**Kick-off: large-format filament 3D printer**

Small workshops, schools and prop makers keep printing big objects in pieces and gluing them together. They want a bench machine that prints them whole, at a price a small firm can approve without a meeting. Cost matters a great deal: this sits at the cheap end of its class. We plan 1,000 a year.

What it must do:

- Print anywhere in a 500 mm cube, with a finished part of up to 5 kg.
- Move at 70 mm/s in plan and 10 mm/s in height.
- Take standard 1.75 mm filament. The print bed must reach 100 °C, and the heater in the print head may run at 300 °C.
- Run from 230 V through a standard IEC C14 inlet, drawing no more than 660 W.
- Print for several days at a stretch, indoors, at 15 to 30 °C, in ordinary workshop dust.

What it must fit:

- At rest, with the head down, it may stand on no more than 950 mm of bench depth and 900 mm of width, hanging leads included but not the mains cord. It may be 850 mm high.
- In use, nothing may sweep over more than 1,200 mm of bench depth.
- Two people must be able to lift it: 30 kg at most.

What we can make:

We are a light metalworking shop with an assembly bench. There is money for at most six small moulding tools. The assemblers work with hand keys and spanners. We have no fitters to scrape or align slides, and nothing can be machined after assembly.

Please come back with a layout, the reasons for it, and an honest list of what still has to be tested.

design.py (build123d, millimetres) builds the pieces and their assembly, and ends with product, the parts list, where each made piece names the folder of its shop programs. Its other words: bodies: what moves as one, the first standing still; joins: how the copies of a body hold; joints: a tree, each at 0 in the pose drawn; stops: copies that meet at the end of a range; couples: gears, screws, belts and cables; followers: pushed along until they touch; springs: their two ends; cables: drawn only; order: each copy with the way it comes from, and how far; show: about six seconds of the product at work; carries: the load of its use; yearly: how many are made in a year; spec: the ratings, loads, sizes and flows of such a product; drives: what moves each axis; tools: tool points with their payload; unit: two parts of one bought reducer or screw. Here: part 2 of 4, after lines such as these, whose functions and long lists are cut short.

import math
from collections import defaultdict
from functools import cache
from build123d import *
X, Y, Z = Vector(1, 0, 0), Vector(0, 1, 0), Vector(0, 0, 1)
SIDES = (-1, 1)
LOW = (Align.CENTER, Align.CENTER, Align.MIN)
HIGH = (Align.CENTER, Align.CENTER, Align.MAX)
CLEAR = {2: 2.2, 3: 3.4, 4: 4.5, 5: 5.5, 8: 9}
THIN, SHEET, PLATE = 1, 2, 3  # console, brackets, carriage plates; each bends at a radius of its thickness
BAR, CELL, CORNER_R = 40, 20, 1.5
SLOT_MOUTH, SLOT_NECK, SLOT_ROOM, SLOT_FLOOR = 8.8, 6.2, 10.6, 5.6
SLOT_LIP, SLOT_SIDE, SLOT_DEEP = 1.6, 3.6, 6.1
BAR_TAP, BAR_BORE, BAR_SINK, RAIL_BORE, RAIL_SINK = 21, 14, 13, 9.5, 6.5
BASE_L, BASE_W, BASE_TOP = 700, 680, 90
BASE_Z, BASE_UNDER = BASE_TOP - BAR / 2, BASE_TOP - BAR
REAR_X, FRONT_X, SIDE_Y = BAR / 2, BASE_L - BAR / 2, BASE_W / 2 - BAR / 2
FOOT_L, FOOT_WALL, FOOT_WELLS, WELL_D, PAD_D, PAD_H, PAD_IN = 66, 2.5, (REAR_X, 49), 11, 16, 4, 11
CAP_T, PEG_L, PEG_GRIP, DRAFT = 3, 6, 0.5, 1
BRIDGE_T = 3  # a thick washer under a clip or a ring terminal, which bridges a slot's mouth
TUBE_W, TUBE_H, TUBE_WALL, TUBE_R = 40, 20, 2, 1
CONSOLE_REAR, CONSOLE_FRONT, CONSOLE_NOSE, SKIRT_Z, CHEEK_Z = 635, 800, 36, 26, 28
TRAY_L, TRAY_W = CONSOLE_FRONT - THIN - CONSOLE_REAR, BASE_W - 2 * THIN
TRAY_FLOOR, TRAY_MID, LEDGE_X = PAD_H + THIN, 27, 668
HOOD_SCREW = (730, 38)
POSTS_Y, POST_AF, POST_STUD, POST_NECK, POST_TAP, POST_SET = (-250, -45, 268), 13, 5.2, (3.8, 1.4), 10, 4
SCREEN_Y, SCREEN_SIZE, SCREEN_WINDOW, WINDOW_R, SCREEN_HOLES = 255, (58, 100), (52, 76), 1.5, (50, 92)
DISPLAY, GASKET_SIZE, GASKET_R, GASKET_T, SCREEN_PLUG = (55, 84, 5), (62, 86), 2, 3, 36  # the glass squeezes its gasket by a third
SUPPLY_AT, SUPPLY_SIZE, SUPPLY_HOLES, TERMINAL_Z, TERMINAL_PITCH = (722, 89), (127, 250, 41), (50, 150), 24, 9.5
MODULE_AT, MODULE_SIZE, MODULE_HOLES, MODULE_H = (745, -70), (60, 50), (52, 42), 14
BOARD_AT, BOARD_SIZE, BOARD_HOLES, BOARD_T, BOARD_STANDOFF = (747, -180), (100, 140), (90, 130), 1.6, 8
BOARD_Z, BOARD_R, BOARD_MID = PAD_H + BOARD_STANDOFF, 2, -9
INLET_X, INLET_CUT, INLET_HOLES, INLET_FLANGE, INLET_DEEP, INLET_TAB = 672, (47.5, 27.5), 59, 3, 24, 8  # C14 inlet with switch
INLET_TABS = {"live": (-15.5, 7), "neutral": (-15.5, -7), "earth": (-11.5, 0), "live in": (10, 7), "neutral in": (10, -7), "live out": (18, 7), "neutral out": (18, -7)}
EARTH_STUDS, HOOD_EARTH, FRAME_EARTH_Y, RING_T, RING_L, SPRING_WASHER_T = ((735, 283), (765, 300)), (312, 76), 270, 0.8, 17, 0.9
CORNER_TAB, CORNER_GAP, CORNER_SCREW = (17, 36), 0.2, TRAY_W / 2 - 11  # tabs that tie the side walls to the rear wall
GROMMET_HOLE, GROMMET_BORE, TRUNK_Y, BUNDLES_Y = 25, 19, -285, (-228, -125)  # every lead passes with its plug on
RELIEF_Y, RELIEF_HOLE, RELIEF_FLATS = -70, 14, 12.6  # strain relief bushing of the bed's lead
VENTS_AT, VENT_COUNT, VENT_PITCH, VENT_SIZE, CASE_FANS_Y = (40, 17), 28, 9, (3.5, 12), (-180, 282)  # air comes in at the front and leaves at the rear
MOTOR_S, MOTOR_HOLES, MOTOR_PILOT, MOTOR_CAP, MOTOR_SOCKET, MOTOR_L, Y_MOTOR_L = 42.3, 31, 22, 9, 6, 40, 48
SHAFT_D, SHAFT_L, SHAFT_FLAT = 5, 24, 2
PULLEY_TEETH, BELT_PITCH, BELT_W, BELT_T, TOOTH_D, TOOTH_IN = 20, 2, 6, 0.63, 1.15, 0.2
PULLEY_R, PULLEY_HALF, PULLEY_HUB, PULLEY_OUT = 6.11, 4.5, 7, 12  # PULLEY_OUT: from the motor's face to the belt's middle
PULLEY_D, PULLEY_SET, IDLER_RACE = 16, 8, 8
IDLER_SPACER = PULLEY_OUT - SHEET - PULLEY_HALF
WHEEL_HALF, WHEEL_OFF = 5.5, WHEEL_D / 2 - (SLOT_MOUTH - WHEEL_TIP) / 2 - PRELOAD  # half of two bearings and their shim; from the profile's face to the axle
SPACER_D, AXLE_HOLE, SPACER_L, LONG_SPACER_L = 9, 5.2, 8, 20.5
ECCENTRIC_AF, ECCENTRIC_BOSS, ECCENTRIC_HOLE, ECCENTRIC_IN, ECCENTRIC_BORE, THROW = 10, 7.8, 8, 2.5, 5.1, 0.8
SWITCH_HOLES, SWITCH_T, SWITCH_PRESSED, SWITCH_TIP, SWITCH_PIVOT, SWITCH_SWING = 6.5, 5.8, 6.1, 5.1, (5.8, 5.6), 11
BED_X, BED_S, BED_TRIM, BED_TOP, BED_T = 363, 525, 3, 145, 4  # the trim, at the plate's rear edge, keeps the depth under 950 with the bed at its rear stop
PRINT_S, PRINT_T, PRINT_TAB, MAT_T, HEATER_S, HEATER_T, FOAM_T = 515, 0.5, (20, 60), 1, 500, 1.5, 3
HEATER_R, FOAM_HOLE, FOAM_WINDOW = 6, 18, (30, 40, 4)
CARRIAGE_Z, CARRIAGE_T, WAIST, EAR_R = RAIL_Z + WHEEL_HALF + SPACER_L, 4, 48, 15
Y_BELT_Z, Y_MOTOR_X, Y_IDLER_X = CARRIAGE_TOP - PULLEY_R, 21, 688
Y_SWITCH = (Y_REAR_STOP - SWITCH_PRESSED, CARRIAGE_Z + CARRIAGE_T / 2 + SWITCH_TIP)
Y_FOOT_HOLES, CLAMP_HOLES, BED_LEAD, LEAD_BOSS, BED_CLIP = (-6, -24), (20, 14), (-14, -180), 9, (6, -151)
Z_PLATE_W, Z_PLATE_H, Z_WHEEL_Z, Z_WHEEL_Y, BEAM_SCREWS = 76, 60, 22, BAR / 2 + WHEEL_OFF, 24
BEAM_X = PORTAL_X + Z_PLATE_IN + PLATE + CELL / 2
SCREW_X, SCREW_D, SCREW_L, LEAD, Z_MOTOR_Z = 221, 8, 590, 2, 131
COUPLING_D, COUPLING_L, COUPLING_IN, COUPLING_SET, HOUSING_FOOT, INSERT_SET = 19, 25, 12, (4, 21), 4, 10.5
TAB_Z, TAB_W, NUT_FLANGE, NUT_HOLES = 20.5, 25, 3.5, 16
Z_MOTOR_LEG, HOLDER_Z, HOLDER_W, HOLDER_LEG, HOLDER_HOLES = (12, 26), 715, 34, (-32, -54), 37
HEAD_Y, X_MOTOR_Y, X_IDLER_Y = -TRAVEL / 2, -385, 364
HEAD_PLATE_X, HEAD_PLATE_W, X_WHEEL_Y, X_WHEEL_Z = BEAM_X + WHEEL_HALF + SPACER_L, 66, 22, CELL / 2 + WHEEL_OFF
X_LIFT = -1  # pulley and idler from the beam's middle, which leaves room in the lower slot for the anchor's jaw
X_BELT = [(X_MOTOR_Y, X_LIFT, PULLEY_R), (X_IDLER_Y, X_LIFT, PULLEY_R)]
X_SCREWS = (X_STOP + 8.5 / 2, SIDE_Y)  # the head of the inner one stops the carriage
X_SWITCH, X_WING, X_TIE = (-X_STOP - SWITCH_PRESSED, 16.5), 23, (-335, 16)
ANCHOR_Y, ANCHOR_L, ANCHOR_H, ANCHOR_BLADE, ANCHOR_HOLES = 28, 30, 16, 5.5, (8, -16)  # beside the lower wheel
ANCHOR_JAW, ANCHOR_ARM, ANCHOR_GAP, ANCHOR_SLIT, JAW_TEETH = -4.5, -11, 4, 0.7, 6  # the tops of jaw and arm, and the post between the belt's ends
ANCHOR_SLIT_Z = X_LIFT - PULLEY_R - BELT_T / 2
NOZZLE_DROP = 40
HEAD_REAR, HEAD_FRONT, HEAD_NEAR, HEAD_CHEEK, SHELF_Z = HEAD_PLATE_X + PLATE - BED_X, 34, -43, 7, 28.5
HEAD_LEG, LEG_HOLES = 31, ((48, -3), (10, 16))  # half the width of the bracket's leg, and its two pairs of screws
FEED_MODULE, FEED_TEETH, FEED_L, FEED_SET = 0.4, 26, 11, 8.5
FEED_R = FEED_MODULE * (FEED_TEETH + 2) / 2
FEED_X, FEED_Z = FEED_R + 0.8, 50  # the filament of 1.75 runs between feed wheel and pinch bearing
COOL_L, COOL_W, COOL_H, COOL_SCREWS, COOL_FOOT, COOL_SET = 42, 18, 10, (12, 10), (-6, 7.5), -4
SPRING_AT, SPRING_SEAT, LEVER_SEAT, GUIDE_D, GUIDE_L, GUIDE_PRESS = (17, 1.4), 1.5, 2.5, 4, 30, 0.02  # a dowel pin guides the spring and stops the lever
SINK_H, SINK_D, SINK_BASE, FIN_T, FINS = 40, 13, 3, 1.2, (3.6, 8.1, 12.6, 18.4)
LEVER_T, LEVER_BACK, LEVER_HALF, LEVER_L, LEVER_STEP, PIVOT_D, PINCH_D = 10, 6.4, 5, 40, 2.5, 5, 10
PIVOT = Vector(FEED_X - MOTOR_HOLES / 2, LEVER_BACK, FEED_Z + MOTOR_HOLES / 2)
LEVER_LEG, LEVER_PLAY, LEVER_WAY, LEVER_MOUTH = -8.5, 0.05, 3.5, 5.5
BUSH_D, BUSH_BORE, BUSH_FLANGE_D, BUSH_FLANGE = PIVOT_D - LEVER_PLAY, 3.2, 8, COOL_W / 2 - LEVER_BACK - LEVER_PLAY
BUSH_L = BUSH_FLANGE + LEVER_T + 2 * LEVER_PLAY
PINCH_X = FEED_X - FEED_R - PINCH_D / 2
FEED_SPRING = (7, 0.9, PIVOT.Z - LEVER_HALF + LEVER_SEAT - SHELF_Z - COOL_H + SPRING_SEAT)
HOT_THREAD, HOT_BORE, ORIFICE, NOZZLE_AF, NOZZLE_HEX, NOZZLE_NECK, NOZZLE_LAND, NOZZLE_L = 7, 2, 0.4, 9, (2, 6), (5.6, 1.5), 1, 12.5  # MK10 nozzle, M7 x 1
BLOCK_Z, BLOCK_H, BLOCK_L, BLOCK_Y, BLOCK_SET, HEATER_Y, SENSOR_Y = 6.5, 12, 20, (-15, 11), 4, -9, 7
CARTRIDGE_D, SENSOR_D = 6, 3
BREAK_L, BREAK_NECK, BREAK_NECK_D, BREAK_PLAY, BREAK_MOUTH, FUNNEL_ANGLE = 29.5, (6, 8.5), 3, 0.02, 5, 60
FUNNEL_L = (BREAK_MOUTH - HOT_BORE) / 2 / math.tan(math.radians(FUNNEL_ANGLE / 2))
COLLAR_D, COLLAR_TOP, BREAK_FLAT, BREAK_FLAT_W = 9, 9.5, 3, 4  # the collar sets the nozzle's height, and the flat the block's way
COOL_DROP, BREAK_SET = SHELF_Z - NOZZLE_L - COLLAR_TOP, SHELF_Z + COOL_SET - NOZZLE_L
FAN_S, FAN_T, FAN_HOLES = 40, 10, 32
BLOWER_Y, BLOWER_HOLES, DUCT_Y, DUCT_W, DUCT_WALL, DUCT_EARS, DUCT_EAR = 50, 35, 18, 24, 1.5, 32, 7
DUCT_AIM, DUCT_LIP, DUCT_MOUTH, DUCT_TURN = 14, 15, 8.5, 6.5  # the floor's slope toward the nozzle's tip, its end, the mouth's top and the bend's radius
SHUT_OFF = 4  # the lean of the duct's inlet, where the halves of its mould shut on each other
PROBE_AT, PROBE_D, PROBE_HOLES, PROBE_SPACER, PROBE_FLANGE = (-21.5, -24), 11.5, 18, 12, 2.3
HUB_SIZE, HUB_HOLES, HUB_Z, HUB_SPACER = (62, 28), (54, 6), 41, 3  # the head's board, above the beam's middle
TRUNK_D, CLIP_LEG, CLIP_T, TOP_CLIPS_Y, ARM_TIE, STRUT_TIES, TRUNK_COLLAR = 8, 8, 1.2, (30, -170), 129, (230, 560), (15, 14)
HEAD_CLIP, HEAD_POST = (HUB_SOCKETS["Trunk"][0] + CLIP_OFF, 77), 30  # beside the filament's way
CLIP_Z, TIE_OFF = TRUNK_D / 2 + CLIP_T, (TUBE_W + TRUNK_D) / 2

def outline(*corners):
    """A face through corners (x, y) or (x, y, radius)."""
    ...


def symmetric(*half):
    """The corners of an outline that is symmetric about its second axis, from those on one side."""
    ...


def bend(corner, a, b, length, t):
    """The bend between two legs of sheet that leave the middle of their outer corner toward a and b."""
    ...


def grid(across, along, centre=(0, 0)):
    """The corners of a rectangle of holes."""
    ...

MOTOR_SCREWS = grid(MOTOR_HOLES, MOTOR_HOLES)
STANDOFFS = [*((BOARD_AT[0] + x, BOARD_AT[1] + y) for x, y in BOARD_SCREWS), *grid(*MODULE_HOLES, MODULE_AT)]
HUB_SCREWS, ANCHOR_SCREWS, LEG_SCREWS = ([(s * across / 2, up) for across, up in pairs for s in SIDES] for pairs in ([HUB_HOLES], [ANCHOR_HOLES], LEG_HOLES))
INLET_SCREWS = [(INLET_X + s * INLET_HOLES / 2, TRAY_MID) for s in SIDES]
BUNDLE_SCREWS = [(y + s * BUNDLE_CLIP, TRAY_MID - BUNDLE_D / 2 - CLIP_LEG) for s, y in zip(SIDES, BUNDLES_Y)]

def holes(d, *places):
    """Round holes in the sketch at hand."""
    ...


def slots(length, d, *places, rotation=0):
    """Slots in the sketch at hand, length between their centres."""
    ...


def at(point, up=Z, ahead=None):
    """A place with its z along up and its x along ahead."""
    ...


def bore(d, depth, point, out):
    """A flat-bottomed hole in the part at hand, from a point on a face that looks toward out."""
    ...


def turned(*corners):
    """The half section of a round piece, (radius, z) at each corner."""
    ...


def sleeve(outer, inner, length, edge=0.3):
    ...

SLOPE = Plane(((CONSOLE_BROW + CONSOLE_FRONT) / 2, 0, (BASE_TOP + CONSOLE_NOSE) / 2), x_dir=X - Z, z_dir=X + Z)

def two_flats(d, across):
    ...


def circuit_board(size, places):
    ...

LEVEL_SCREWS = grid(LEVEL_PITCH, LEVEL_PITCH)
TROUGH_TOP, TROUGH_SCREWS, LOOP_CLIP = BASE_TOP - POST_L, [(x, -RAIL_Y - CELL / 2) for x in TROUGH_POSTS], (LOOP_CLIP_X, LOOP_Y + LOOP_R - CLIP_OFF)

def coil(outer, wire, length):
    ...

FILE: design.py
@cache
def make_x_idler_bracket():
    """From under the idler's axle, level with the beam's middle. Its slots tension the belt; the long one lets a key through to the Z carriage's screws."""
    inner, outer = (y - X_IDLER_Y for y in X_SCREWS)
    with BuildPart() as bracket:
        with BuildSketch(Plane.YZ):
            add(outline((inner - 10, -10, 2), (10, -10, 6), (10, 10, 6), (inner - 10, 10, 2)))
            holes(AXLE_HOLE, (0, X_LIFT))
            slots(6, CLEAR[5], (inner, 0))
            slots(6 + BEAM_SCREWS, CLEAR[5], (outer, 0))
        extrude(amount=-SHEET)
    return bracket.part


@cache
def make_head_plate():
    """From the beam's middle. The finger on top carries the clip of the head's cable, and the lobe below the belt's anchor."""
    half, top, (clip_y, clip_z) = HEAD_PLATE_W / 2, HUB_Z + HUB_SIZE[1] / 2, HEAD_CLIP
    edge = ANCHOR_Y + ANCHOR_HOLES[0] / 2 + 5
    lobe = [(edge, ANCHOR_JAW - ANCHOR_H - 2, 5), (edge, ANCHOR_ARM, 3), (half, ANCHOR_ARM + edge - half, 3)]
    finger = [(half, clip_z + 7, 7), (2 * clip_y - half, clip_z + 7, 7), (2 * clip_y - half, top, 5)]
    with BuildPart() as plate:
        with BuildSketch(Plane.YZ):
            add(outline((8, -X_WHEEL_Z - 9, 8), *lobe, *finger, (-half, top, 5), (-half, -9, 8), (-8, -X_WHEEL_Z - 9, 8)))
            holes(CLEAR[4], HEAD_CLIP)
            holes(AXLE_HOLE, *((s * X_WHEEL_Y, X_WHEEL_Z) for s in SIDES))
            holes(ECCENTRIC_HOLE, (THROW, -X_WHEEL_Z))
            holes(3, *((y, HUB_Z + z) for y, z in HUB_SCREWS), *LEG_SCREWS, *((ANCHOR_Y + y, z) for y, z in ANCHOR_SCREWS))
        extrude(amount=PLATE)
    return plate.part


ANCHOR_TEETH = [(s * (ANCHOR_GAP / 2 + (k + 0.75) * BELT_PITCH), X_LIFT - PULLEY_R + TOOTH_IN) for s in SIDES for k in range(JAW_TEETH)]


@cache
def make_belt_anchor():
    """From the beam's middle. With the anchor in the hand, each end of the X belt is pushed sideways into a toothed slit; the blade is then lifted into the beam's lower slot, and screwed on from behind."""
    rear, front, under = -ANCHOR_BLADE / 2, HEAD_PLATE_X - BEAM_X, ANCHOR_JAW - ANCHOR_H
    with BuildPart() as anchor:
        with BuildSketch(Plane.XZ):
            add(outline((rear, under), (front, under), (front, ANCHOR_ARM), (-rear, ANCHOR_ARM), (-rear, ANCHOR_JAW), (rear, ANCHOR_JAW)))
        extrude(amount=ANCHOR_L / 2, both=True)
        with Locations(*((0, s * (ANCHOR_GAP + ANCHOR_L) / 2, ANCHOR_SLIT_Z) for s in SIDES)):
            Box(BELT_W, ANCHOR_L, ANCHOR_SLIT, mode=Mode.SUBTRACT)
        for y, z in ANCHOR_TEETH:
            bore(TOOTH_D, ANCHOR_BLADE, (rear, y, z), -X)
        for y, z in ANCHOR_SCREWS:
            bore(CLEAR[3], front - rear, (rear, y, z), -X)
    return anchor.part


# ---------------------------------------------------------------- Head

COOL_HOLES = [(COOL_SCREWS[0], s * COOL_SCREWS[1] / 2) for s in SIDES]
FEED_SCREWS = [(FEED_X + s * MOTOR_HOLES / 2, FEED_Z - MOTOR_HOLES / 2) for s in SIDES]
PROBE_SCREWS = [(PROBE_AT[0], PROBE_AT[1] + s * PROBE_HOLES / 2) for s in SIDES]
DUCT_SCREWS = [(s * DUCT_EARS / 2, (DUCT_Y + BLOWER_Y - FAN_S / 2) / 2) for s in SIDES]
BLOWER_SCREWS = grid(BLOWER_HOLES, BLOWER_HOLES, (0, BLOWER_Y))


@cache
def make_head_bracket():
    """From the nozzle's tip: a shelf for the extruder, a leg on the head plate, and a cheek that guards the hot end."""
    back, leg, top = 2 * SHEET, HEAD_LEG, NOZZLE_DROP + LEG_HOLES[1][1] + 6
    rear, near, far = HEAD_REAR + back, HEAD_NEAR + back, BLOWER_Y + FAN_S / 2 + 2
    with BuildPart() as bracket:
        with BuildSketch(Plane.XY.offset(SHELF_Z)):
            add(outline((rear, -leg), (rear + 1, -leg), (rear + 1, near), (HEAD_FRONT, near), (HEAD_FRONT, -18, 3), (FEED_X + COOL_L / 2, -12, 3), (FEED_X + COOL_L / 2, far, 3), (-22, far, 3), (-22, leg, 3), (rear, leg)))
            with Locations((sum(COOL_FOOT) / 2, 0)):  # for the cooling bar's foot
                RectangleRounded(COOL_FOOT[1] - COOL_FOOT[0] + 1, COOL_W + 1, 1, mode=Mode.SUBTRACT)
            holes(PROBE_D + 0.5, PROBE_AT)
            holes(CLEAR[3], *COOL_HOLES, *PROBE_SCREWS)
            holes(2, *DUCT_SCREWS, *BLOWER_SCREWS)
            slots(12, CARTRIDGE_D + 1, (-18.5, -1), rotation=90)  # heater and thermistor pass with their plugs on
        extrude(amount=-SHEET)
        with BuildSketch(Plane.YZ.offset(HEAD_REAR)):
            add(outline(*symmetric((leg, SHELF_Z + SHEET), (leg, NOZZLE_DROP + 2, 3), (10, top, 3))))
            holes(CLEAR[3], *((y, NOZZLE_DROP + z) for y, z in LEG_SCREWS))
        extrude(amount=SHEET)
        with BuildSketch(Plane.XZ.offset(-HEAD_NEAR)):
            add(outline((rear + 1, SHELF_Z - back), (rear + 1, HEAD_CHEEK + 8, 3), (rear + 16, HEAD_CHEEK, 3), (HEAD_FRONT, HEAD_CHEEK, 3), (HEAD_FRONT, SHELF_Z - back)))
        extrude(amount=-SHEET)
        add(bend((HEAD_REAR, 0, SHELF_Z - SHEET), X, Z, 2 * leg, SHEET))
        add(bend(((rear + 1 + HEAD_FRONT) / 2, HEAD_NEAR, SHELF_Z), Y, -Z, HEAD_FRONT - rear - 1, SHEET))
    return bracket.part


@cache
def make_cooling_bar():
    """From the filament's path, on the face that lies on the shelf. It carries motor, heat sink and fan, and its foot cools the heat break right down to the neck."""
    with BuildPart() as bar:
        with Locations((FEED_X, 0, 0)):
            Box(COOL_L, COOL_W, COOL_H, align=LOW)
        with Locations((sum(COOL_FOOT) / 2, 0, 0)):
            Box(COOL_FOOT[1] - COOL_FOOT[0], COOL_W, COOL_DROP, align=HIGH)
        with Locations(at((0, 0, -COOL_DROP), -Z)):
            CounterSinkHole(HOT_THREAD / 2, HOT_THREAD / 2 + 0.5, counter_sink_angle=90)
        bore(3, COOL_FOOT[1], (COOL_FOOT[1], 0, COOL_SET), X)  # the set screw is reached from the front, under the shelf
        bore(FEED_SPRING[0] + 0.2, SPRING_SEAT, (*SPRING_AT, COOL_H), Z)
        bore(GUIDE_D - GUIDE_PRESS, COOL_H, (*SPRING_AT, 0), -Z)
        for x, z in FEED_SCREWS:
            bore(CLEAR[3], COOL_W, (x, -COOL_W / 2, z - SHELF_Z), -Y)
        for x, y in COOL_HOLES:
            bore(3, COOL_H, (x, y, 0), -Z)
    return bar.part


def sink_section():
    fins = sorted(s * z for z in FINS for s in SIDES)
    comb = [c for z in fins for c in ((-SINK_BASE, z - FIN_T / 2, 0.5), (-SINK_D, z - FIN_T / 2, 0.4), (-SINK_D, z + FIN_T / 2, 0.4), (-SINK_BASE, z + FIN_T / 2, 0.5))]
    return outline((0, SINK_H / 2), (0, -SINK_H / 2), (-SINK_BASE, -SINK_H / 2), *comb, (-SINK_BASE, SINK_H / 2))


@cache
def make_heat_sink():
    """From the feed motor's axis on its base."""
    with BuildPart() as sink:
        extrude(Plane.YZ * sink_section(), COOL_L / 2, both=True)
        bore(SHAFT_D + 0.8, SINK_D, (0, 0, 0), Y)
        for s in SIDES:
            bore(CLEAR[3], SINK_D, (s * MOTOR_HOLES / 2, 0, -MOTOR_HOLES / 2), Y)
    return sink.part


@cache
def make_heat_break():
    """Its thread meets the nozzle inside the block, which a spanner holds while the nozzle is changed; the short, thin neck keeps the heat down there."""
    r, neck, shank, (low, high) = HOT_THREAD / 2, BREAK_NECK_D / 2, (HOT_THREAD - BREAK_PLAY) / 2, BREAK_NECK
    collar = [(COLLAR_D / 2, high), (COLLAR_D / 2, COLLAR_TOP), (shank, COLLAR_TOP)]
    mouth = [(BREAK_MOUTH / 2, BREAK_L), (HOT_BORE / 2, BREAK_L - FUNNEL_L)]  # leads the filament in
    with BuildPart() as tube:
        revolve(turned((HOT_BORE / 2, 0), (r - 0.6, 0), (r, 0.6), (r, low), (neck, low), (neck, high), *collar, (shank, BREAK_L - 0.3), (shank - 0.3, BREAK_L), *mouth), Axis.Z)
        with Locations((BREAK_FLAT + 1, 0, BREAK_SET)):
            Box(2, HOT_THREAD, BREAK_FLAT_W, mode=Mode.SUBTRACT)
    return tube.part


@cache
def make_heater_block():
    with BuildPart() as block:
        with Locations((0, sum(BLOCK_Y) / 2, 0)):
            Box(BLOCK_L, BLOCK_Y[1] - BLOCK_Y[0], BLOCK_H, align=LOW)
        bore(HOT_THREAD, BLOCK_H, (0, 0, 0), -Z)
        for y, d in ((HEATER_Y, CARTRIDGE_D), (SENSOR_Y, SENSOR_D + 0.1)):  # cartridge and thermistor, each with a set screw from below
            bore(d, BLOCK_L, (-BLOCK_L / 2, y, BLOCK_H / 2), -X)
            bore(3, BLOCK_H / 2, (BLOCK_SET - BLOCK_L / 2, y, 0), -Z)
    return block.part


@cache
def make_nozzle():
    r, neck, (low, high), start = HOT_THREAD / 2, NOZZLE_NECK[0] / 2, NOZZLE_HEX, NOZZLE_HEX[1] + NOZZLE_NECK[1]
    with BuildPart() as nozzle:
        with BuildSketch(Plane.XY.offset(low)):
            RegularPolygon(NOZZLE_AF / 2, 6, major_radius=False)
        extrude(amount=high - low)
        revolve(turned((0, 0), (0.5, 0), (0.5 + low, low), (neck, high), (neck, start), (r, start), (r, NOZZLE_L - 0.6), (r - 0.6, NOZZLE_L), (0, NOZZLE_L)), Axis.Z)
        revolve(turned((0, 0), (ORIFICE / 2, 0), (ORIFICE / 2, NOZZLE_LAND), (HOT_BORE / 2, NOZZLE_LAND + 0.3 * (HOT_BORE - ORIFICE)), (HOT_BORE / 2, NOZZLE_L), (0, NOZZLE_L)), Axis.Z, mode=Mode.SUBTRACT)
    return nozzle.part


def feed_teeth():
    """Involute teeth of 20 degrees, one of them on +x."""
    pitch = FEED_MODULE * FEED_TEETH / 2
    base, root = pitch * math.cos(math.radians(20)), pitch - 1.25 * FEED_MODULE
    involute = lambda r: math.tan(a := math.acos(min(base / r, 1))) - a
    flank = [(r, math.pi / (2 * FEED_TEETH) + involute(pitch) - involute(r)) for r in (root, pitch, FEED_R)]
    tooth = [(r, -a) for r, a in flank] + flank[::-1]
    return outline(*((r * math.cos(a + k * math.tau / FEED_TEETH), r * math.sin(a + k * math.tau / FEED_TEETH)) for k in range(FEED_TEETH) for r, a in tooth))


@cache
def make_feed_wheel():
    with BuildPart() as wheel:
        extrude(feed_teeth(), FEED_L)
        bore(SHAFT_D, FEED_L, (0, 0, 0), -Z)
        bore(3, FEED_R, (FEED_R, 0, FEED_SET), X)
    return wheel.part


LEVER_PINCH = (PINCH_X - PIVOT.X, -MOTOR_HOLES / 2)


def lever_outline():
    x, y = LEVER_PINCH
    return outline((-LEVER_HALF, LEVER_HALF, 4.9), (-LEVER_HALF, -6, 6), (x - 5, y - 3.5, 3), (x + 3.5, y - 3.5, 3), (x + 3.5, -LEVER_HALF, 3.5), (LEVER_L, -LEVER_HALF, 1.5), (LEVER_L, -1, 1.5), (LEVER_L - 8, LEVER_HALF, 6))


@cache
def make_feed_lever():
    """From its pivot on the side toward the motor. The spring lifts its arm, which presses the pinch bearing on the leg against the filament."""
    with BuildPart() as lever:
        extrude(lever_outline(), LEVER_T)
        with Locations((0, LEVER_LEG, LEVER_BACK - LEVER_STEP)):  # the leg is cut back for the bearing
            Box(LEVER_L, LEVER_L, LEVER_T, align=(Align.CENTER, Align.MAX, Align.MIN), mode=Mode.SUBTRACT)
        bore(PIVOT_D, LEVER_T, (0, 0, 0), -Z)
        bore(3, LEVER_T, (*LEVER_PINCH, 0), -Z)
        with Locations(at((-PIVOT.X, LEVER_HALF, LEVER_BACK), Y)):  # the filament's way
            CounterSinkHole(LEVER_WAY / 2, LEVER_MOUTH / 2, LEVER_HALF - LEVER_LEG, 90)
        bore(FEED_SPRING[0] + 0.2, LEVER_SEAT, (SPRING_AT[0] - PIVOT.X, -LEVER_HALF, LEVER_BACK - SPRING_AT[1]), -Y)
    return lever.part


@cache
def make_pivot_bush():
    r, flange, inner = BUSH_D / 2, BUSH_FLANGE_D / 2, BUSH_BORE / 2
    with BuildPart() as bush:
        revolve(turned((inner, 0), (flange, 0), (flange, BUSH_FLANGE), (r, BUSH_FLANGE), (r, BUSH_L - 0.3), (r - 0.3, BUSH_L), (inner, BUSH_L)), Axis.Z)
    return bush.part


@cache
def make_feed_spring():
    return coil(*FEED_SPRING)


DUCT_TOP, DUCT_BACK, DUCT_RISE = SHELF_Z - SHEET, BLOWER_Y - FAN_S / 2, math.tan(math.radians(DUCT_AIM))
DUCT_LOW = DUCT_LIP * DUCT_RISE - DUCT_WALL
DUCT_SILL, DUCT_LEAN = DUCT_TOP - FAN_T, (DUCT_TOP - DUCT_LOW) * math.tan(math.radians(DRAFT))


def duct_shape(half, *side, draft=DRAFT):
    """What lies within a side view, between two drafted walls."""
    with BuildPart() as shape:
        with BuildSketch(Plane.XZ):
            add(outline(*symmetric((half - (DUCT_TOP - DUCT_LOW) * math.tan(math.radians(draft)), DUCT_LOW), (half, DUCT_TOP))))
        extrude(amount=BLOWER_Y, both=True)
        with BuildSketch(Plane.YZ):
            add(outline(*side))
        extrude(amount=DUCT_W, both=True, mode=Mode.INTERSECT)
    return shape.part


def duct_floor(y, below=0):
    return y, y * DUCT_RISE - below


def duct_way():
    """The air's way, with the inlet in the back wall."""
    inner, front, back = DUCT_W / 2 - DUCT_WALL, DUCT_Y + DUCT_WALL, DUCT_BACK - DUCT_WALL
    beyond = DUCT_BACK + FAN_T * math.tan(math.radians(SHUT_OFF))
    with BuildPart() as way:
        add(duct_shape(inner, (front, DUCT_TOP), duct_floor(front + DUCT_LEAN), (*duct_floor(back - DUCT_LEAN), DUCT_TURN), (back, DUCT_TOP)))
        add(duct_shape(inner - 0.2, (back - DUCT_WALL, DUCT_TOP), (back - DUCT_WALL, DUCT_SILL), (DUCT_BACK, DUCT_SILL), (beyond, DUCT_TOP), draft=SHUT_OFF))
    return way.part


@cache
def make_fan_duct():
    """From the nozzle's tip. The shelf is its lid; the blower feeds it from behind, and its floor turns the air onto a lip that points at the tip, under the heater block."""
    inner, inside = DUCT_W / 2 - DUCT_WALL, DUCT_Y + 2 * DUCT_WALL
    with BuildPart() as duct:
        add(duct_shape(DUCT_W / 2, (DUCT_Y, DUCT_TOP), duct_floor(DUCT_Y + DUCT_LEAN, DUCT_WALL), (*duct_floor(DUCT_BACK - DUCT_LEAN, DUCT_WALL), DUCT_TURN + DUCT_WALL), (DUCT_BACK, DUCT_TOP)))
        add(duct_shape(inner, duct_floor(DUCT_LIP), duct_floor(DUCT_LIP + 0.1, DUCT_WALL), duct_floor(inside, DUCT_WALL), duct_floor(inside)))  # lip
        with BuildSketch(Plane.XY.offset(DUCT_TOP)):  # ears
            with Locations((0, DUCT_SCREWS[0][1])):
                RectangleRounded(DUCT_EARS + DUCT_EAR, DUCT_EAR, 2)
            holes(2.4, *DUCT_SCREWS)
        extrude(amount=-SHEET)
        add(duct_way(), mode=Mode.SUBTRACT)
        add(duct_shape(inner, duct_floor(DUCT_LIP), duct_floor(inside), (inside, DUCT_MOUTH), (DUCT_LIP, DUCT_MOUTH)), mode=Mode.SUBTRACT)  # mouth
    return duct.part


# ---------------------------------------------------------------- Standard parts


def key_socket(af, depth, top):
    with BuildSketch(Plane.XY.offset(top)) as key:
        RegularPolygon(af / 2, 6, major_radius=False)
    extrude(key.sketch, -depth, mode=Mode.SUBTRACT)


def headed(d, length, head, af, depth):
    """A screw with the given head above its shank."""
    with BuildPart() as screw:
        revolve(turned((0, -length), (0.38 * d, -length), (d / 2, 0.12 * d - length), *head, (0, head[-1][1])), Axis.Z)
        key_socket(af, depth, head[-1][1])
    return screw.part


@cache
def make_cap_screw(d, length):
    """ISO 4762"""
    head, af = {2: (3.8, 1.5), 3: (5.5, 2.5), 5: (8.5, 4), 8: (13, 6)}[d]
    return headed(d, length, [(d / 2, 0), (head / 2, 0), (head / 2, 0.9 * d), (0.45 * head, d)], af, 0.55 * d)


@cache
def make_button_screw(d, length):
    """ISO 7380"""
    return headed(d, length, [(d / 2, 0), (0.95 * d, 0), (0.95 * d, 0.08 * d), (0.83 * d, 0.28 * d, d / 2), (0.39 * d, 0.55 * d)], {3: 2, 4: 2.5, 5: 3}[d], 0.33 * d)


@cache
def make_set_screw(d, length):
    """ISO 4026"""
    return headed(d, length, [(d / 2, 0)], d / 2, 0.39 * d)


@cache
def make_levelling_screw():
    """ISO 10642 M4x40"""
    return headed(4, 40, [(2, -2.48), (4.48, 0)], 2.5, 1.76)


@cache
def make_nut(d, collar=0):
    """ISO 4032, or ISO 7040 with the collar of its nylon ring."""
    af, height = {2: (4, 1.6), 3: (5.5, 2.4), 4: (7, 3.2), 5: (8, 4.7)}[d]
    corner = af / math.sqrt(3)
    with BuildPart() as nut:
        with BuildSketch():
            RegularPolygon(corner, 6)
        extrude(amount=height)
        revolve(turned((0, 0), (af / 2 - 0.1, 0), (corner + 0.1, d / 8), (corner + 0.1, height - d / 8), (af / 2 - 0.1, height), (0, height)), Axis.Z, mode=Mode.INTERSECT)
        if collar:
            with Locations((0, 0, height)):
                Cone(3.75, 3.2, collar, align=LOW)
        bore(d, height + collar, (0, 0, 0), -Z)
    return nut.part


@cache
def make_ring(*corners):
    """Washers, spacers, bushes and other plain round parts, by their half section."""
    with BuildPart() as ring:
        revolve(turned(*corners), Axis.Z)
    return ring.part


def make_tube(outer, inner, length):
    return make_ring((inner / 2, 0), (outer / 2, 0), (outer / 2, length), (inner / 2, length))


def make_rod(d, length):
    return make_ring((0, 0), (0.38 * d, 0), (d / 2, 0.12 * d), (d / 2, length - 0.12 * d), (0.38 * d, length), (0, length))


def make_outer_ring(outer, inner, width):
    """A ball bearing's outer ring with its shields."""
    lip = (outer + inner) / 4 + 1
    return make_ring((inner / 2 + 0.01, 0.3), (lip, 0.3), (lip, 0), (outer / 2, 0), (outer / 2, width), (lip, width), (lip, width - 0.3), (inner / 2 + 0.01, width - 0.3))


@cache
def make_hammer_nut(d):
    """For slot 6, from the underside of the slot's lips; two rounded corners let it turn a quarter."""
    with BuildPart() as nut:
        extrude(outline((2.9, 5, 2.6), (-2.9, 5), (-2.9, -5, 2.6), (2.9, -5)), -3.1)
        Cone(4.1, 7.2, 3.1, align=HIGH, mode=Mode.INTERSECT)
        extrude(outline((2.9, 2.9, 2.8), (-2.9, 2.9), (-2.9, -2.9, 2.8), (2.9, -2.9)), 1.3)
        bore(d, 4.4, (0, 0, 1.3), Z)
    return nut.part


@cache
def make_ball_nut():
    """For slot 6, from the underside of the slot's lips; a sprung ball keeps it where it is slid."""
    with BuildPart() as nut:
        with BuildSketch(Plane.YZ.offset(-4.5)):
            add(outline(*symmetric((3.8, -3.1), (5, -1.9), (5, 0), (2.9, 0), (2.9, 1.3))))
        extrude(amount=13)
        with Locations((5.5, 0, SLOT_LIP - SLOT_DEEP + 1.5)):
            Sphere(1.5, rotation=(90, 0, 0))
        bore(5, 4.4, (0, 0, 1.3), Z)
    return nut.part


@cache
def make_slot_cover(start, end):
    """A soft strip whose legs snap behind a slot's lips."""
    neck = SLOT_NECK / 2
    half = [(neck - 0.8, -1), (neck - 0.8, -2.6), (neck - 0.2, -2.6), (neck + 0.4, -SLOT_LIP), (neck, -SLOT_LIP), (neck, neck - SLOT_MOUTH / 2), (SLOT_MOUTH / 2, 0)]
    with BuildPart() as cover:
        extrude(outline(*symmetric(*half)), end - start)
    return cover.part


# ---------------------------------------------------------------- Bought drive parts


def octagon(side, corner):
    return outline(*symmetric((side / 2 - corner, -side / 2), (side / 2, corner - side / 2), (side / 2, side / 2 - corner), (side / 2 - corner, side / 2)))


@cache
def make_motor(length):
    """NEMA 17, from its face: both end caps and the screws that tie them; the socket looks toward +x."""
    with BuildPart() as motor:
        extrude(octagon(MOTOR_S, 4), -MOTOR_CAP)
        extrude(octagon(MOTOR_S, 4).translate(-Z * length), MOTOR_CAP)
        with Locations(*MOTOR_SCREWS):
            Cylinder(1.5, length, align=HIGH)
        Cylinder(MOTOR_PILOT / 2, 2, align=LOW)
        with Locations((MOTOR_S / 2, 0, MOTOR_CAP / 2 - length)):
            Box(2 * MOTOR_SOCKET, 16, MOTOR_CAP - 1)
        bore(SHAFT_D + 0.1, length - 2, (0, 0, 2), Z)
        for x, y in MOTOR_SCREWS:
            bore(3, 4.5, (x, y, 0), Z)
            bore(5.6, 1.5, (x, y, -length), -Z)
    return motor.part


@cache
def make_stator(length):
    with BuildPart() as stator:
        with BuildSketch(Plane.XY.offset(-MOTOR_CAP)):
            add(octagon(MOTOR_S - 0.3, 6.5))
            holes(3, *MOTOR_SCREWS)
            holes(SHAFT_D + 0.1, (0, 0))
        extrude(amount=2 * MOTOR_CAP - length)
    return stator.part


@cache
def make_motor_shaft(length):
    with BuildPart() as shaft:
        revolve(turned((0, 4.1 - length), (SHAFT_D / 2, 4.1 - length), (SHAFT_D / 2, SHAFT_L - 0.4), (SHAFT_D / 2 - 0.4, SHAFT_L), (0, SHAFT_L)), Axis.Z)
        with Locations((SHAFT_FLAT + 1, 0, SHAFT_L)):
            Box(2, SHAFT_D, 15, align=HIGH, mode=Mode.SUBTRACT)
    return shaft.part


def flanged(inner, half, hub):
    return turned((inner / 2, -half), (PULLEY_D / 2, -half), (PULLEY_D / 2, -3.5), (PULLEY_R, -3.5), (PULLEY_R, 3.5), (PULLEY_D / 2, 3.5), (PULLEY_D / 2, half + hub), (inner / 2, half + hub))


@cache
def make_pulley(inner):
    """GT2, from the belt's middle."""
    with BuildPart() as pulley:
        revolve(flanged(inner, PULLEY_HALF, PULLEY_HUB), Axis.Z)
        with PolarLocations(PULLEY_R - TOOTH_IN, PULLEY_TEETH):
            Cylinder(TOOTH_D / 2, 7, mode=Mode.SUBTRACT)
        for way in (X, Y):
            bore(3, PULLEY_D / 2, way * PULLEY_D / 2 + Z * PULLEY_SET, way)
    return pulley.part


@cache
def make_idler():
    with BuildPart() as idler:
        revolve(flanged(IDLER_RACE + 0.1, PULLEY_HALF - 0.2, 0), Axis.Z)
    return idler.part


def taut(wheels, out):
    """The face within a line that runs anticlockwise round wheels (x, y, radius), out from their rims; one with a negative radius bears on it from outside."""
    runs = []
    for (*a, ra), (*b, rb) in zip(wheels, [*wheels[1:], wheels[0]]):
        span = Vector(b) - Vector(a)
        normal = span.normalized().rotate(Axis.Z, -math.degrees(math.acos((ra - rb) / span.length)))
        runs.append(Edge.make_line(Vector(a) + normal * (ra + out), Vector(b) + normal * (rb + out)))
    return Face(Wire([*runs, *(Edge.make_tangent_arc(runs[k - 1] @ 1, runs[k - 1] % 1, run @ 0) for k, run in enumerate(runs))]))


@cache
def make_belt(*wheels):
    """GT2, drawn closed and without its teeth, which lift a clamp by 0.75 at most"""
    with BuildPart() as belt:
        extrude(taut(wheels, BELT_T) - taut(wheels, 0), BELT_W / 2, both=True)
    return belt.part


@cache
def make_x_belt():
    """Its two ends lie in the anchor."""
    with BuildPart() as belt:
        add(make_belt(*X_BELT))
        with Locations((HEAD_Y + ANCHOR_Y, ANCHOR_SLIT_Z)):
            Box(ANCHOR_GAP, ANCHOR_SLIT, BELT_W, mode=Mode.SUBTRACT)
    return belt.part


@cache
def make_lead_nut():
    """Tr8x2, from under its flange."""
    with BuildPart() as nut:
        revolve(turned((4.03, -10), (5.1, -10), (5.1, 0), (11, 0), (11, NUT_FLANGE), (5.1, NUT_FLANGE), (5.1, 5), (4.03, 5)), Axis.Z)
        with PolarLocations(NUT_HOLES / 2, 4):
            Cylinder(CLEAR[3] / 2, NUT_FLANGE, align=LOW, mode=Mode.SUBTRACT)
    return nut.part


@cache
def make_coupling():
    """The helical cut is drawn as grooves"""
    with BuildPart() as coupling:
        revolve(sleeve(COUPLING_D, SHAFT_D, COUPLING_L), Axis.Z)
        bore(SCREW_D, COUPLING_IN, (0, 0, COUPLING_L), Z)
        with Locations(*((0, 0, z) for z in (8.5, 10.5, 12.5, 14.5, 16.5))):
            add(make_tube(COUPLING_D, 14, 0.5), mode=Mode.SUBTRACT)
        for z in COUPLING_SET:
            for way in (X, Y):
                bore(4, COUPLING_D / 2, way * COUPLING_D / 2 + Z * z, way)
    return coupling.part


@cache
def make_bearing_housing():
    """KFL08"""
    with BuildPart() as housing:
        extrude(taut([(HOLDER_HOLES / 2, 0, 5.5), (0, 0, 13), (-HOLDER_HOLES / 2, 0, 5.5), (0, 0, 13)], 0), HOUSING_FOOT)
        Cylinder(12, 8.5, align=LOW)
        bore(19, 8.5, (0, 0, 0), -Z)
        for s in SIDES:
            bore(4.8, HOUSING_FOOT, (s * HOLDER_HOLES / 2, 0, 0), -Z)
    return housing.part


@cache
def make_bearing_insert():
    with BuildPart() as insert:
        revolve(turned((SCREW_D / 2, 0.5), (9.45, 0.5), (9.45, 8), (6, 8), (6, 12.5), (SCREW_D / 2, 12.5)), Axis.Z)
        for way in (X, Y):
            bore(3, 6, way * 6 + Z * INSERT_SET, way)
    return insert.part


# ---------------------------------------------------------------- Bought electrical parts


@cache
def make_switch():
    """From between its holes on the side that it lies on; it is pressed from +y."""
    with BuildPart() as switch:
        with BuildSketch():
            with Locations((0, 1.75)):
                Rectangle(12.8, 6.5)
            holes(2.1, *((s * SWITCH_HOLES / 2, 0) for s in SIDES))
        extrude(amount=SWITCH_T)
        with Locations(*((x, -3, SWITCH_T / 2) for x in (-5.1, 0, 5.1))):
            Box(0.6, 4, 1)
    return switch.part


@cache
def make_switch_lever():
    with BuildPart() as lever:
        x, y = SWITCH_PIVOT
        extrude(outline((x + 0.3, 5.05), (x + 0.3, y + 0.15), (-SWITCH_TIP, 7.8), (-SWITCH_TIP, 7.5), (x, y - 0.15), (x, 5.05)).translate(Z), SWITCH_T - 2)
    return lever.part


@cache
def make_fan():
    with BuildPart() as fan:
        with BuildSketch():
            RectangleRounded(FAN_S, FAN_S, 3.5)
            holes(FAN_S - 2.5, (0, 0))
            holes(4.3, *grid(FAN_HOLES, FAN_HOLES))
        extrude(amount=FAN_T)
        Cylinder(10, FAN_T - 0.5, align=LOW)
        with PolarLocations(14.5, 4):
            Box(10, 2, 1.5, align=LOW)
        with Locations((0, 0, 5.6)), PolarLocations(13.5, 7):
            Box(8.4, 8.5, 0.8, rotation=(40, 0, 0))
    return fan.part


@cache
def make_blower():
    """It draws in at the top and blows toward -y."""
    with BuildPart() as blower:
        with BuildSketch():
            RectangleRounded(FAN_S, FAN_S, 2.5)
            holes(2.2, *grid(BLOWER_HOLES, BLOWER_HOLES))
        extrude(amount=FAN_T)
        with Locations((0, 0, 1)):
            Cylinder(18, FAN_T - 2, align=LOW, mode=Mode.SUBTRACT)
            Box(DUCT_W - 2 * DUCT_WALL, FAN_S / 2, FAN_T - 2, align=(Align.CENTER, Align.MAX, Align.MIN), mode=Mode.SUBTRACT)
            Cylinder(9, FAN_T - 3, align=LOW)
        bore(27, 1, (0, 0, FAN_T), Z)
    return blower.part


@cache
def make_probe():
    """From under its flange, with the pin drawn in."""
    with BuildPart() as probe:
        extrude(taut([(0, PROBE_HOLES / 2, 4), (0, 0, PROBE_D / 2), (0, -PROBE_HOLES / 2, 4), (0, 0, PROBE_D / 2)], 0), PROBE_FLANGE)
        revolve(turned((0, 0), (PROBE_D / 2, 0), (PROBE_D / 2, -29), (3, -34), (1, -34), (1, -37), (0, -38)), Axis.Z)
        for s in SIDES:
            bore(3.2, PROBE_FLANGE, (0, s * PROBE_HOLES / 2, 0), -Z)
    return probe.part


@cache
def make_bed_heater():
    with BuildPart() as heater:
        with BuildSketch():
            RectangleRounded(HEATER_S, HEATER_S, HEATER_R)
            holes(14, *LEVEL_SCREWS)
        extrude(amount=-HEATER_T)
        with Locations(BED_LEAD):
            Box(24, 34, LEAD_BOSS, align=HIGH)
    return heater.part


@cache
def make_supply():
    """Its terminals stand on the step toward +y."""
    width, length, height = SUPPLY_SIZE
    with BuildPart() as supply:
        Box(width, length, height, align=LOW)
        with Locations((0, length / 2, 12)):
            Box(width, 34, height, align=LOW, mode=Mode.SUBTRACT)
        with Locations((0, length / 2 - 9, 12)):
            Box(9 * TERMINAL_PITCH + 2, 14, TERMINAL_Z - 12, align=LOW)
        bore(60, 1, (0, -55, height), Z)
        for x, y in grid(*SUPPLY_HOLES):
            bore(4, 4.5, (x, y, 0), -Z)  # a screw may enter by 4
    return supply.part


@cache
def make_bed_switch():
    """A MOSFET on a heat sink and a blade fuse, with four screw terminals toward -x and the gate plug toward +x."""
    with BuildPart() as module:
        add(circuit_board(MODULE_SIZE, grid(*MODULE_HOLES)))
        with Locations((-22, 0, 0)):
            Box(12, 32, MODULE_H, align=LOW)
        with Locations((2, 0, 0)):
            Box(16, 24, 22, align=LOW)
        with Locations((15.5, 0, 0)):
            Box(6, 20, 19, align=LOW)
        with Locations((24, 0, 0)):
            Box(6, 8, 8, align=LOW)
    return module.part

@cache
def make_screen():
    """From the face of its board."""
    with BuildPart() as screen:
        add(circuit_board(SCREEN_SIZE, grid(*SCREEN_HOLES)).translate(-Z * BOARD_T))
        Box(*DISPLAY, align=LOW)
        with Locations((0, SCREEN_PLUG, 0)):
            Box(14, 6, 7, align=HIGH)
    return screen.part


@cache
def make_inlet():
    """IEC 60320 C14 with fuse drawer and rocker and a screw ear at each end, from the panel's face."""
    length, width = INLET_CUT
    with BuildPart() as inlet:
        with BuildSketch():
            RectangleRounded(length + 4, width + 3.5, 2)
            SlotCenterToCenter(INLET_HOLES, 8)
            holes(CLEAR[3], *((s * INLET_HOLES / 2, 0) for s in SIDES))
        extrude(amount=INLET_FLANGE)
        with BuildSketch():
            RectangleRounded(length - 0.4, width - 0.4, 1.5)
        extrude(amount=-INLET_DEEP)
        with BuildSketch(Plane.XY.offset(INLET_FLANGE)):
            add(outline((-21, -12.2), (-9, -12.2), (-4.7, -8), (-4.7, 8), (-9, 12.2), (-21, 12.2)))
        extrude(amount=-16.5, mode=Mode.SUBTRACT)
        with Locations(*((x, y, -INLET_DEEP) for x, y in INLET_TABS.values())):
            Box(4.8, 0.8, INLET_TAB, align=HIGH)
        with Locations((-15, -7, -15), (-15, 7, -15), (-11, 0, -15)):
            Box(4, 2, 14, align=LOW)
        with Locations((14, 0, INLET_FLANGE)):
            Box(11, 17, 4, rotation=(10, 0, 0))
        with Locations((0.3, 0, INLET_FLANGE)):
            Box(8, 22, 1.6)
    return inlet.part


def make_grommet():
    r, bore_r = GROMMET_HOLE / 2, GROMMET_BORE / 2
    return make_ring((bore_r, 2, 1), (r + 2, 2, 1), (r + 2, 0), (r, 0), (r, -THIN), (r + 0.8, -THIN), (r - 0.5, -THIN - 2.5), (bore_r, -THIN - 2.5))


@cache
def make_strain_relief():
    """From the panel's face; its halves close on the lead and snap in together, drawn as one"""
    r = RELIEF_HOLE / 2
    with BuildPart() as bush:
        revolve(turned((0, 0), (r - 0.1, 0), (r - 0.1, -3.1), (r + 0.5, -3.1), (r - 0.9, -10.8), (0, -10.8)), Axis.Z)
        Box(2 * RELIEF_HOLE, RELIEF_FLATS - 0.2, 2 * RELIEF_HOLE, mode=Mode.INTERSECT)
        extrude(two_flats(RELIEF_HOLE + 3, RELIEF_FLATS + 2.4), 7.2)
        Hole(TRUNK_D / 2)
    return bush.part


@cache
def make_p_clip(d):
    off, up = d / 2 + CLIP_LEG, d / 2 + CLIP_T
    with BuildPart() as clip:
        with BuildSketch(Plane.XZ):
            add(outline((-5, 0), (off, 0), (off, 2 * CLIP_T), (-5, 2 * CLIP_T)))
            with Locations((off, up)):
                Circle(up)
            holes(d, (off, up))
        extrude(amount=5, both=True)
        bore(4.4, 2 * CLIP_T, (0, 0, 0), -Z)
    return clip.part


def cable_tie(band, width, head):
    with BuildPart() as tie:
        extrude(band, width / 2, both=True)
        with Locations(head):
            Box(5, 5, width)
    return tie.part


@cache
def make_cable_tie():
    """Drawn round a brace's tube and the head's cable on its +y side."""
    x, y = TUBE_H / 2 - TUBE_R, TUBE_W / 2 - TUBE_R
    round_these = [(x, -y, TUBE_R), (x, y, TUBE_R), (0, TIE_OFF, TRUNK_D / 2), (-x, y, TUBE_R), (-x, -y, TUBE_R)]
    return cable_tie(taut(round_these, 1) - taut(round_these, 0), 3.6, (-TUBE_H / 2 - 3, 4 - y))


@cache
def make_lead_tie():
    """Drawn through the X motor's bracket, over its edge and round the switch's lead."""
    high = X_WING - X_TIE[1]
    round_these = [(0, 0, 0.02), (1.5, high / 2, 1.5), (0, high, 0.02), (-SHEET, high, 0.02), (-SHEET, 0, 0.02)]
    return cable_tie(taut(round_these, 1) - taut(round_these, 0), 2.5, (-SHEET - 3, high / 2))


@cache
def make_ring_terminal():
    with BuildPart() as terminal:
        extrude(taut([(0, 0, 4), (8, 0, 2)], 0), RING_T)
        bore(4.3, RING_T, (0, 0, 0), -Z)
        with Locations((RING_L - 5, 0, 2.2)):
            Cylinder(2.2, 10, rotation=(0, 90, 0))
    return terminal.part


# ---------------------------------------------------------------- Where each copy sits, and the order in which it goes there

PLACES, BODIES = defaultdict(list), defaultdict(list, frame=[])
JOINS, HINGES, COUPLES, SPRINGS = [], [], [], []


def fit(piece, place, body="frame"):
    """Adds a copy and gives its name."""
    PLACES[piece].append(place)
    BODIES[body].append(f"{piece}-{len(PLACES[piece])}")
    return BODIES[body][-1]


def join(a, b, how):
    JOINS.append([a, b, how])
    return a


def point(place, *local):
    return (place * Pos(*local)).position


def toward(place, way):
    return point(place, *way) - place.position


def put(way, travel, *copies):
    return [{"put": list(copies), "from": tuple(way), "travel": travel}]


def first(copy):
    return [{"put": [copy]}]


def threaded(*copies):
    return [{"put": list(copies), "in_place": "threaded"}]


def group(name, steps, way, travel):
    return [{"group": name, "steps": steps}, *put(way, travel, "@" + name)]


def several(piece, points, out, body="frame", travel=10):
    """Copies that stand on points of a face and come from where it looks."""
    return put(out, travel, *(fit(piece, at(p, out), body) for p in points))


def screws(piece, points, out, body="frame"):
    return several(piece, points, out, body, travel=int(piece.split("x")[-1]) + 2)


def on_slot(steps, points, out, along, screw, grip, body="frame", nut="Hammer nut M5"):
    """Hammer nuts go into a profile's slot under the points, then the steps bring what they hold, then the screws."""
    nuts = [put(out, 8, fit(nut, at(Vector(p) - out * SLOT_LIP, out, along), body))[0] | {"turn": {"at": tuple(p), "axis": tuple(out), "angle": 90}} for p in points]
    return nuts + steps + (screws(screw, [Vector(p) + out * grip for p in points], out, body) if screw else [])


def hinge(name, on, centre, axis, **more):
    HINGES.append({"name": name, "type": "hinge", "on": on, "moves": name, "at": tuple(centre), "axis": tuple(axis), **more})


def set_screw(d, length, place, radius, z, body):
    """Its tip bears on a shaft, at that radius along the place's x."""
    return screws(f"Set screw M{d}x{length}", [point(place, radius + length, 0, z)], toward(place, X), body)


def set_screws(d, length, place, shaft, z, body):
    """Two at right angles; on a motor's shaft the first bears on the flat."""
    return set_screw(d, length, place, SHAFT_FLAT if shaft == SHAFT_D else shaft / 2, z, body) + set_screw(d, length, place * Rot(0, 0, 90), shaft / 2, z, body)


def motor(name, place, body, kind="Motor", screwed=MOTOR_SCREWS):
    """A motor behind its bracket; its rotor is the body of that name."""
    axis = toward(place, Z)
    hinge(name, body, place.position, axis)
    steps = put(-axis, SHAFT_L + 4, fit(kind, place, body), fit(kind + " stator", place, body), fit(kind + " shaft", place, name))
    return steps + (screws("Cap screw M3x6", [point(place, x, y, SHEET) for x, y in screwed], axis, body) if screwed else [])


def pulley(piece, place, shaft, body):
    return put(toward(place, Z), 22, fit(piece, place, body)) + set_screws(3, 4, place, shaft, PULLEY_SET, body)


def idler(name, centre, out, body):
    """On a spacer in front of its bracket, which looks toward out."""
    hinge(name, body, centre, out)
    seat = centre - out * (PULLEY_HALF + IDLER_SPACER)
    return [*several("Idler spacer", [seat], out, body),
            *put(out, 5, fit("Idler", at(centre, out), name), fit("Idler race", at(centre - out * PULLEY_HALF, out), body)),
            *screws("Button screw M5x25", [centre + out * PULLEY_HALF], out, body),
            *several("Locknut M5", [seat - out * SHEET], -out, body)]


def v_wheel(centre, axis, body, slide, rail, way):
    """A tyre with its bearings and the shim between them."""
    name = f"wheel {len(PLACES['V-wheel']) + 1}"
    tyre, rings = fit("V-wheel", at(centre, axis), name), []
    for s in SIDES:
        place = at(centre + axis * s / 2, axis * s)
        rings.append(put(axis * s, 8, join(fit("Wheel bearing outer ring", place, name), tyre, "press"), fit("Wheel bearing inner ring", place, body)))
    hinge(name, body, centre, axis)
    COUPLES.append({"follows": name, "drive": slide, "friction": True, "between": [tyre, rail]})
    return group(name, first(tyre) + rings[0] + several("Washer M5", [centre - axis / 2], axis, body) + rings[1], way, 14)


def wheel_on_plate(centre, axis, thick, throw, length, body, slide, rail):
    """A wheel on a spacer behind a plate that lies toward axis; with a throw the spacer is an eccentric."""
    foot, seat = centre + axis * WHEEL_HALF, centre + axis * (WHEEL_HALF + SPACER_L + thick)
    steps = put(-axis, 8, fit("Eccentric", at(foot + throw * THROW, axis, throw), body) if throw else fit("Wheel spacer", at(foot, axis), body))
    steps += v_wheel(centre, axis, body, slide, rail, -axis) + screws(f"Button screw M5x{length}", [centre - axis * WHEEL_HALF], -axis, body)
    if throw:
        steps += several("Washer M5", [seat], axis, body, 14)
    return steps + several("Locknut M5", [seat + axis if throw else seat], axis, body, 14)


def home_switch(name, place, body):
    out = toward(place, Z)
    hinge(name, body, point(place, *SWITCH_PIVOT, SWITCH_T / 2), out, range=[0, SWITCH_SWING])
    at_holes = lambda z: [point(place, s * SWITCH_HOLES / 2, 0, z) for s in SIDES]
    return put(out, 8, fit("Switch", place, body), fit("Switch lever", place, name)) + screws("Cap screw M2x10", at_holes(SWITCH_T), out, body) + several("Nut M2", at_holes(-SHEET), -out, body, 4)


def clinched(piece, points, out, sheet, way, travel=12):
    return put(way, travel, *(join(fit(piece, at(p, out)), sheet, "press") for p in points))


def earth_stud(root, out, sheet, *ways):
    """Pressed through bare sheet; a ring points each way, under a spring washer and a nut."""
    steps, seat = clinched("Earth stud", [root], out, sheet, -out), Vector(root) + out * THIN
    for way in ways:
        steps += put(out, 12, fit("Ring terminal", at(seat, out, way)))
        seat += out * RING_T
    return steps + several("Spring washer", [seat], out) + several("Nut M4", [seat + out * SPRING_WASHER_T], out)


def frame_earth():
    seat = Vector(BASE_L, FRAME_EARTH_Y, BASE_Z)
    ring = seat + X * BRIDGE_T
    steps = several("Slot washer", [seat], X) + put(X, 10, fit("Ring terminal", at(ring, X, -Z))) + several("Spring washer", [ring + X * RING_T], X)
    return on_slot(steps, [seat], X, Y, "Button screw M4x10", BRIDGE_T + RING_T + SPRING_WASHER_T, nut="Hammer nut M4")


def slot_cover(piece, run, y, z, out, profile):
    return put(out, 6, join(fit(piece, at((run[0], y, z), X, out.cross(X))), profile, "snap"))


def pads(points, under):
    return put(-Z, 5, *(join(fit("Rubber pad", Pos(x, y, PAD_H)), under, "glue") for x, y in points))


def base_frame():
    steps = first(fit("Cross bar", at((REAR_X, 0, BASE_Z), Y, -Z)))
    steps += put(X, 10, *(fit("Side rail", at((BAR, s * SIDE_Y, BASE_Z), X, -Y)) for s in SIDES))
    steps += screws("Cap screw M8x45", [(BAR_SINK, s * SIDE_Y, BASE_Z) for s in SIDES], -X)
    steps += put(X, 10, fit("Cross bar", at((FRONT_X, 0, BASE_Z), Y, Z)))
    steps += screws("Cap screw M8x45", [(BASE_L - BAR_SINK, s * SIDE_Y, BASE_Z) for s in SIDES], X)
    for s in SIDES:
        foot, wells = fit("Rear foot", Pos(0, s * SIDE_Y, BASE_UNDER)), [(x, s * SIDE_Y, BASE_UNDER) for x in FOOT_WELLS]
        steps += on_slot(on_slot(put(-Z, 10, foot), wells[:1], -Z, Y, None, 0), wells[1:], -Z, X, None, 0)
        steps += several("Button screw M5x8", [Vector(p) - Z * PLATE for p in wells], -Z, travel=BASE_UNDER + 5)
        steps += pads([(sum(FOOT_WELLS) / 2, s * SIDE_Y)], foot)
    return steps


def console_tray():
    tray, inside = fit("Console tray", Pos()), CONSOLE_REAR + THIN
    steps = first(tray) + clinched("Standoff M3x8", [(*p, PAD_H) for p in STANDOFFS], Z, tray, -Z)
    for s in SIDES:
        steps += clinched("Clinch nut M3", [(HOOD_SCREW[0], s * (TRAY_W / 2 - THIN), HOOD_SCREW[1])], -s * Y, tray, -s * Y)
    steps += clinched("Clinch nut M3", [(x, TRAY_W / 2 - THIN, z) for x, z in INLET_SCREWS], -Y, tray, -Y)
    steps += clinched("Clinch nut M3", [(inside, s * CORNER_SCREW, TRAY_MID) for s in SIDES], X, tray, X) + clinched("Clinch nut M4", [(inside, *p) for p in BUNDLE_SCREWS], X, tray, X, 40)
    for stud in EARTH_STUDS:
        steps += earth_stud((*stud, PAD_H), Z, tray, -X, -Y)
    steps += screws("Button screw M3x6", [(CONSOLE_REAR - CORNER_GAP - THIN, s * CORNER_SCREW, TRAY_MID) for s in SIDES], -X)
    steps += put(-X, 8, *(join(fit("Grommet", at((CONSOLE_REAR, y, TRAY_MID), -X)), tray, "snap") for y in (TRUNK_Y, *BUNDLES_Y)))
    steps += put(-X, 14, join(fit("Strain relief bushing", at((CONSOLE_REAR, RELIEF_Y, TRAY_MID), -X, Y)), tray, "snap"))
    steps += several("Slot washer", [(CONSOLE_REAR, *p) for p in BUNDLE_SCREWS], -X) + put(-X, 10, *(fit("Bundle clip", at((CONSOLE_REAR - BRIDGE_T, *p), -X, Z)) for p in BUNDLE_SCREWS))
    steps += screws("Button screw M4x10", [(CONSOLE_REAR - BRIDGE_T - 2 * CLIP_T, *p) for p in BUNDLE_SCREWS], -X)
    fans = [p for y in CASE_FANS_Y for p in grid(FAN_HOLES, FAN_HOLES, (y, TRAY_MID))]
    steps += put(X, 40, *(fit("Fan", at((inside, y, TRAY_MID), X, Y)) for y in CASE_FANS_Y))
    steps += screws("Button screw M3x16", [(CONSOLE_REAR, *p) for p in fans], -X) + several("Nut M3", [(inside + FAN_T, *p) for p in fans], X, travel=40)
    steps += put(Y, 36, fit("Mains inlet", at((INLET_X, TRAY_W / 2, TRAY_MID), Y, X))) + screws("Button screw M3x8", [(x, TRAY_W / 2 + INLET_FLANGE, z) for x, z in INLET_SCREWS], Y)
    steps += [{"put": [fit("Power supply", Pos(*SUPPLY_AT, TRAY_FLOOR))], "path": [(10, 0, 0), (0, 0, BASE_UNDER)]}]
    steps += screws("Button screw M4x5", [(*p, PAD_H) for p in grid(*SUPPLY_HOLES, SUPPLY_AT)], -Z)
    steps += [{"put": [fit("Main board", Pos(*BOARD_AT, BOARD_Z))], "path": [(-6, 0, 0), (0, 0, 45)]}, *put(Z, 45, fit("Bed switch", Pos(*MODULE_AT, BOARD_Z)))]
    steps += screws("Button screw M3x6", [(*p, BOARD_Z + BOARD_T) for p in STANDOFFS], Z)
    steps += pads(grid(TRAY_L - 2 * PAD_IN, TRAY_W - 2 * PAD_IN, (CONSOLE_REAR + TRAY_L / 2, 0)), tray)
    posts = put(-Z, 10, *(fit("Console post", Pos(FRONT_X, y, TRAY_FLOOR)) for y in POSTS_Y))
    return [*on_slot(posts, [(FRONT_X, y, BASE_UNDER) for y in POSTS_Y], -Z, Y, None, 0), *group("console", steps, -Z, BASE_UNDER),
            *screws("Button screw M5x8", [(FRONT_X, y, PAD_H) for y in POSTS_Y], -Z), *frame_earth()]


SCREEN = SLOPE.location * Pos(0, SCREEN_Y, -BOARD_STANDOFF)


def console_hood():
    hood, inward = fit("Console hood", Pos()), -SLOPE.z_dir
    steps = first(hood) + clinched("Standoff M3x8", [point(SCREEN, x, y, BOARD_STANDOFF) for x, y in grid(*SCREEN_HOLES)], inward, hood, -inward)
    steps += earth_stud((BASE_L, *HOOD_EARTH), X, hood, -Z) + put(inward, 12, join(fit("Screen gasket", SCREEN * Pos(0, 0, BOARD_STANDOFF - THIN - GASKET_T)), hood, "glue"))
    steps += put(inward, 12, fit("Touch screen", SCREEN)) + screws("Button screw M3x6", [point(SCREEN, x, y, -BOARD_T) for x, y in grid(*SCREEN_HOLES)], inward)
    return group("hood", steps, X, 110) + [step for s in SIDES for step in screws("Button screw M3x6", [(HOOD_SCREW[0], s * BASE_W / 2, HOOD_SCREW[1])], s * Y)]


Y_MOTOR = at((Y_MOTOR_X, PULLEY_OUT, Y_BELT_Z), -Y, -X)
Y_HOME = at((Y_SWITCH[0], PULLEY_OUT, Y_SWITCH[1]), Y, Z)  # on the motor's side of the bracket, clear of the belt
BED_GRIP = at((BED_X + BED_CLIP[0], BED_CLIP[1], CARRIAGE_Z - HEAD_POST), -Z, -Y)
LOOP_GRIP = at((*LOOP_CLIP, TROUGH_TOP), Z, Y)
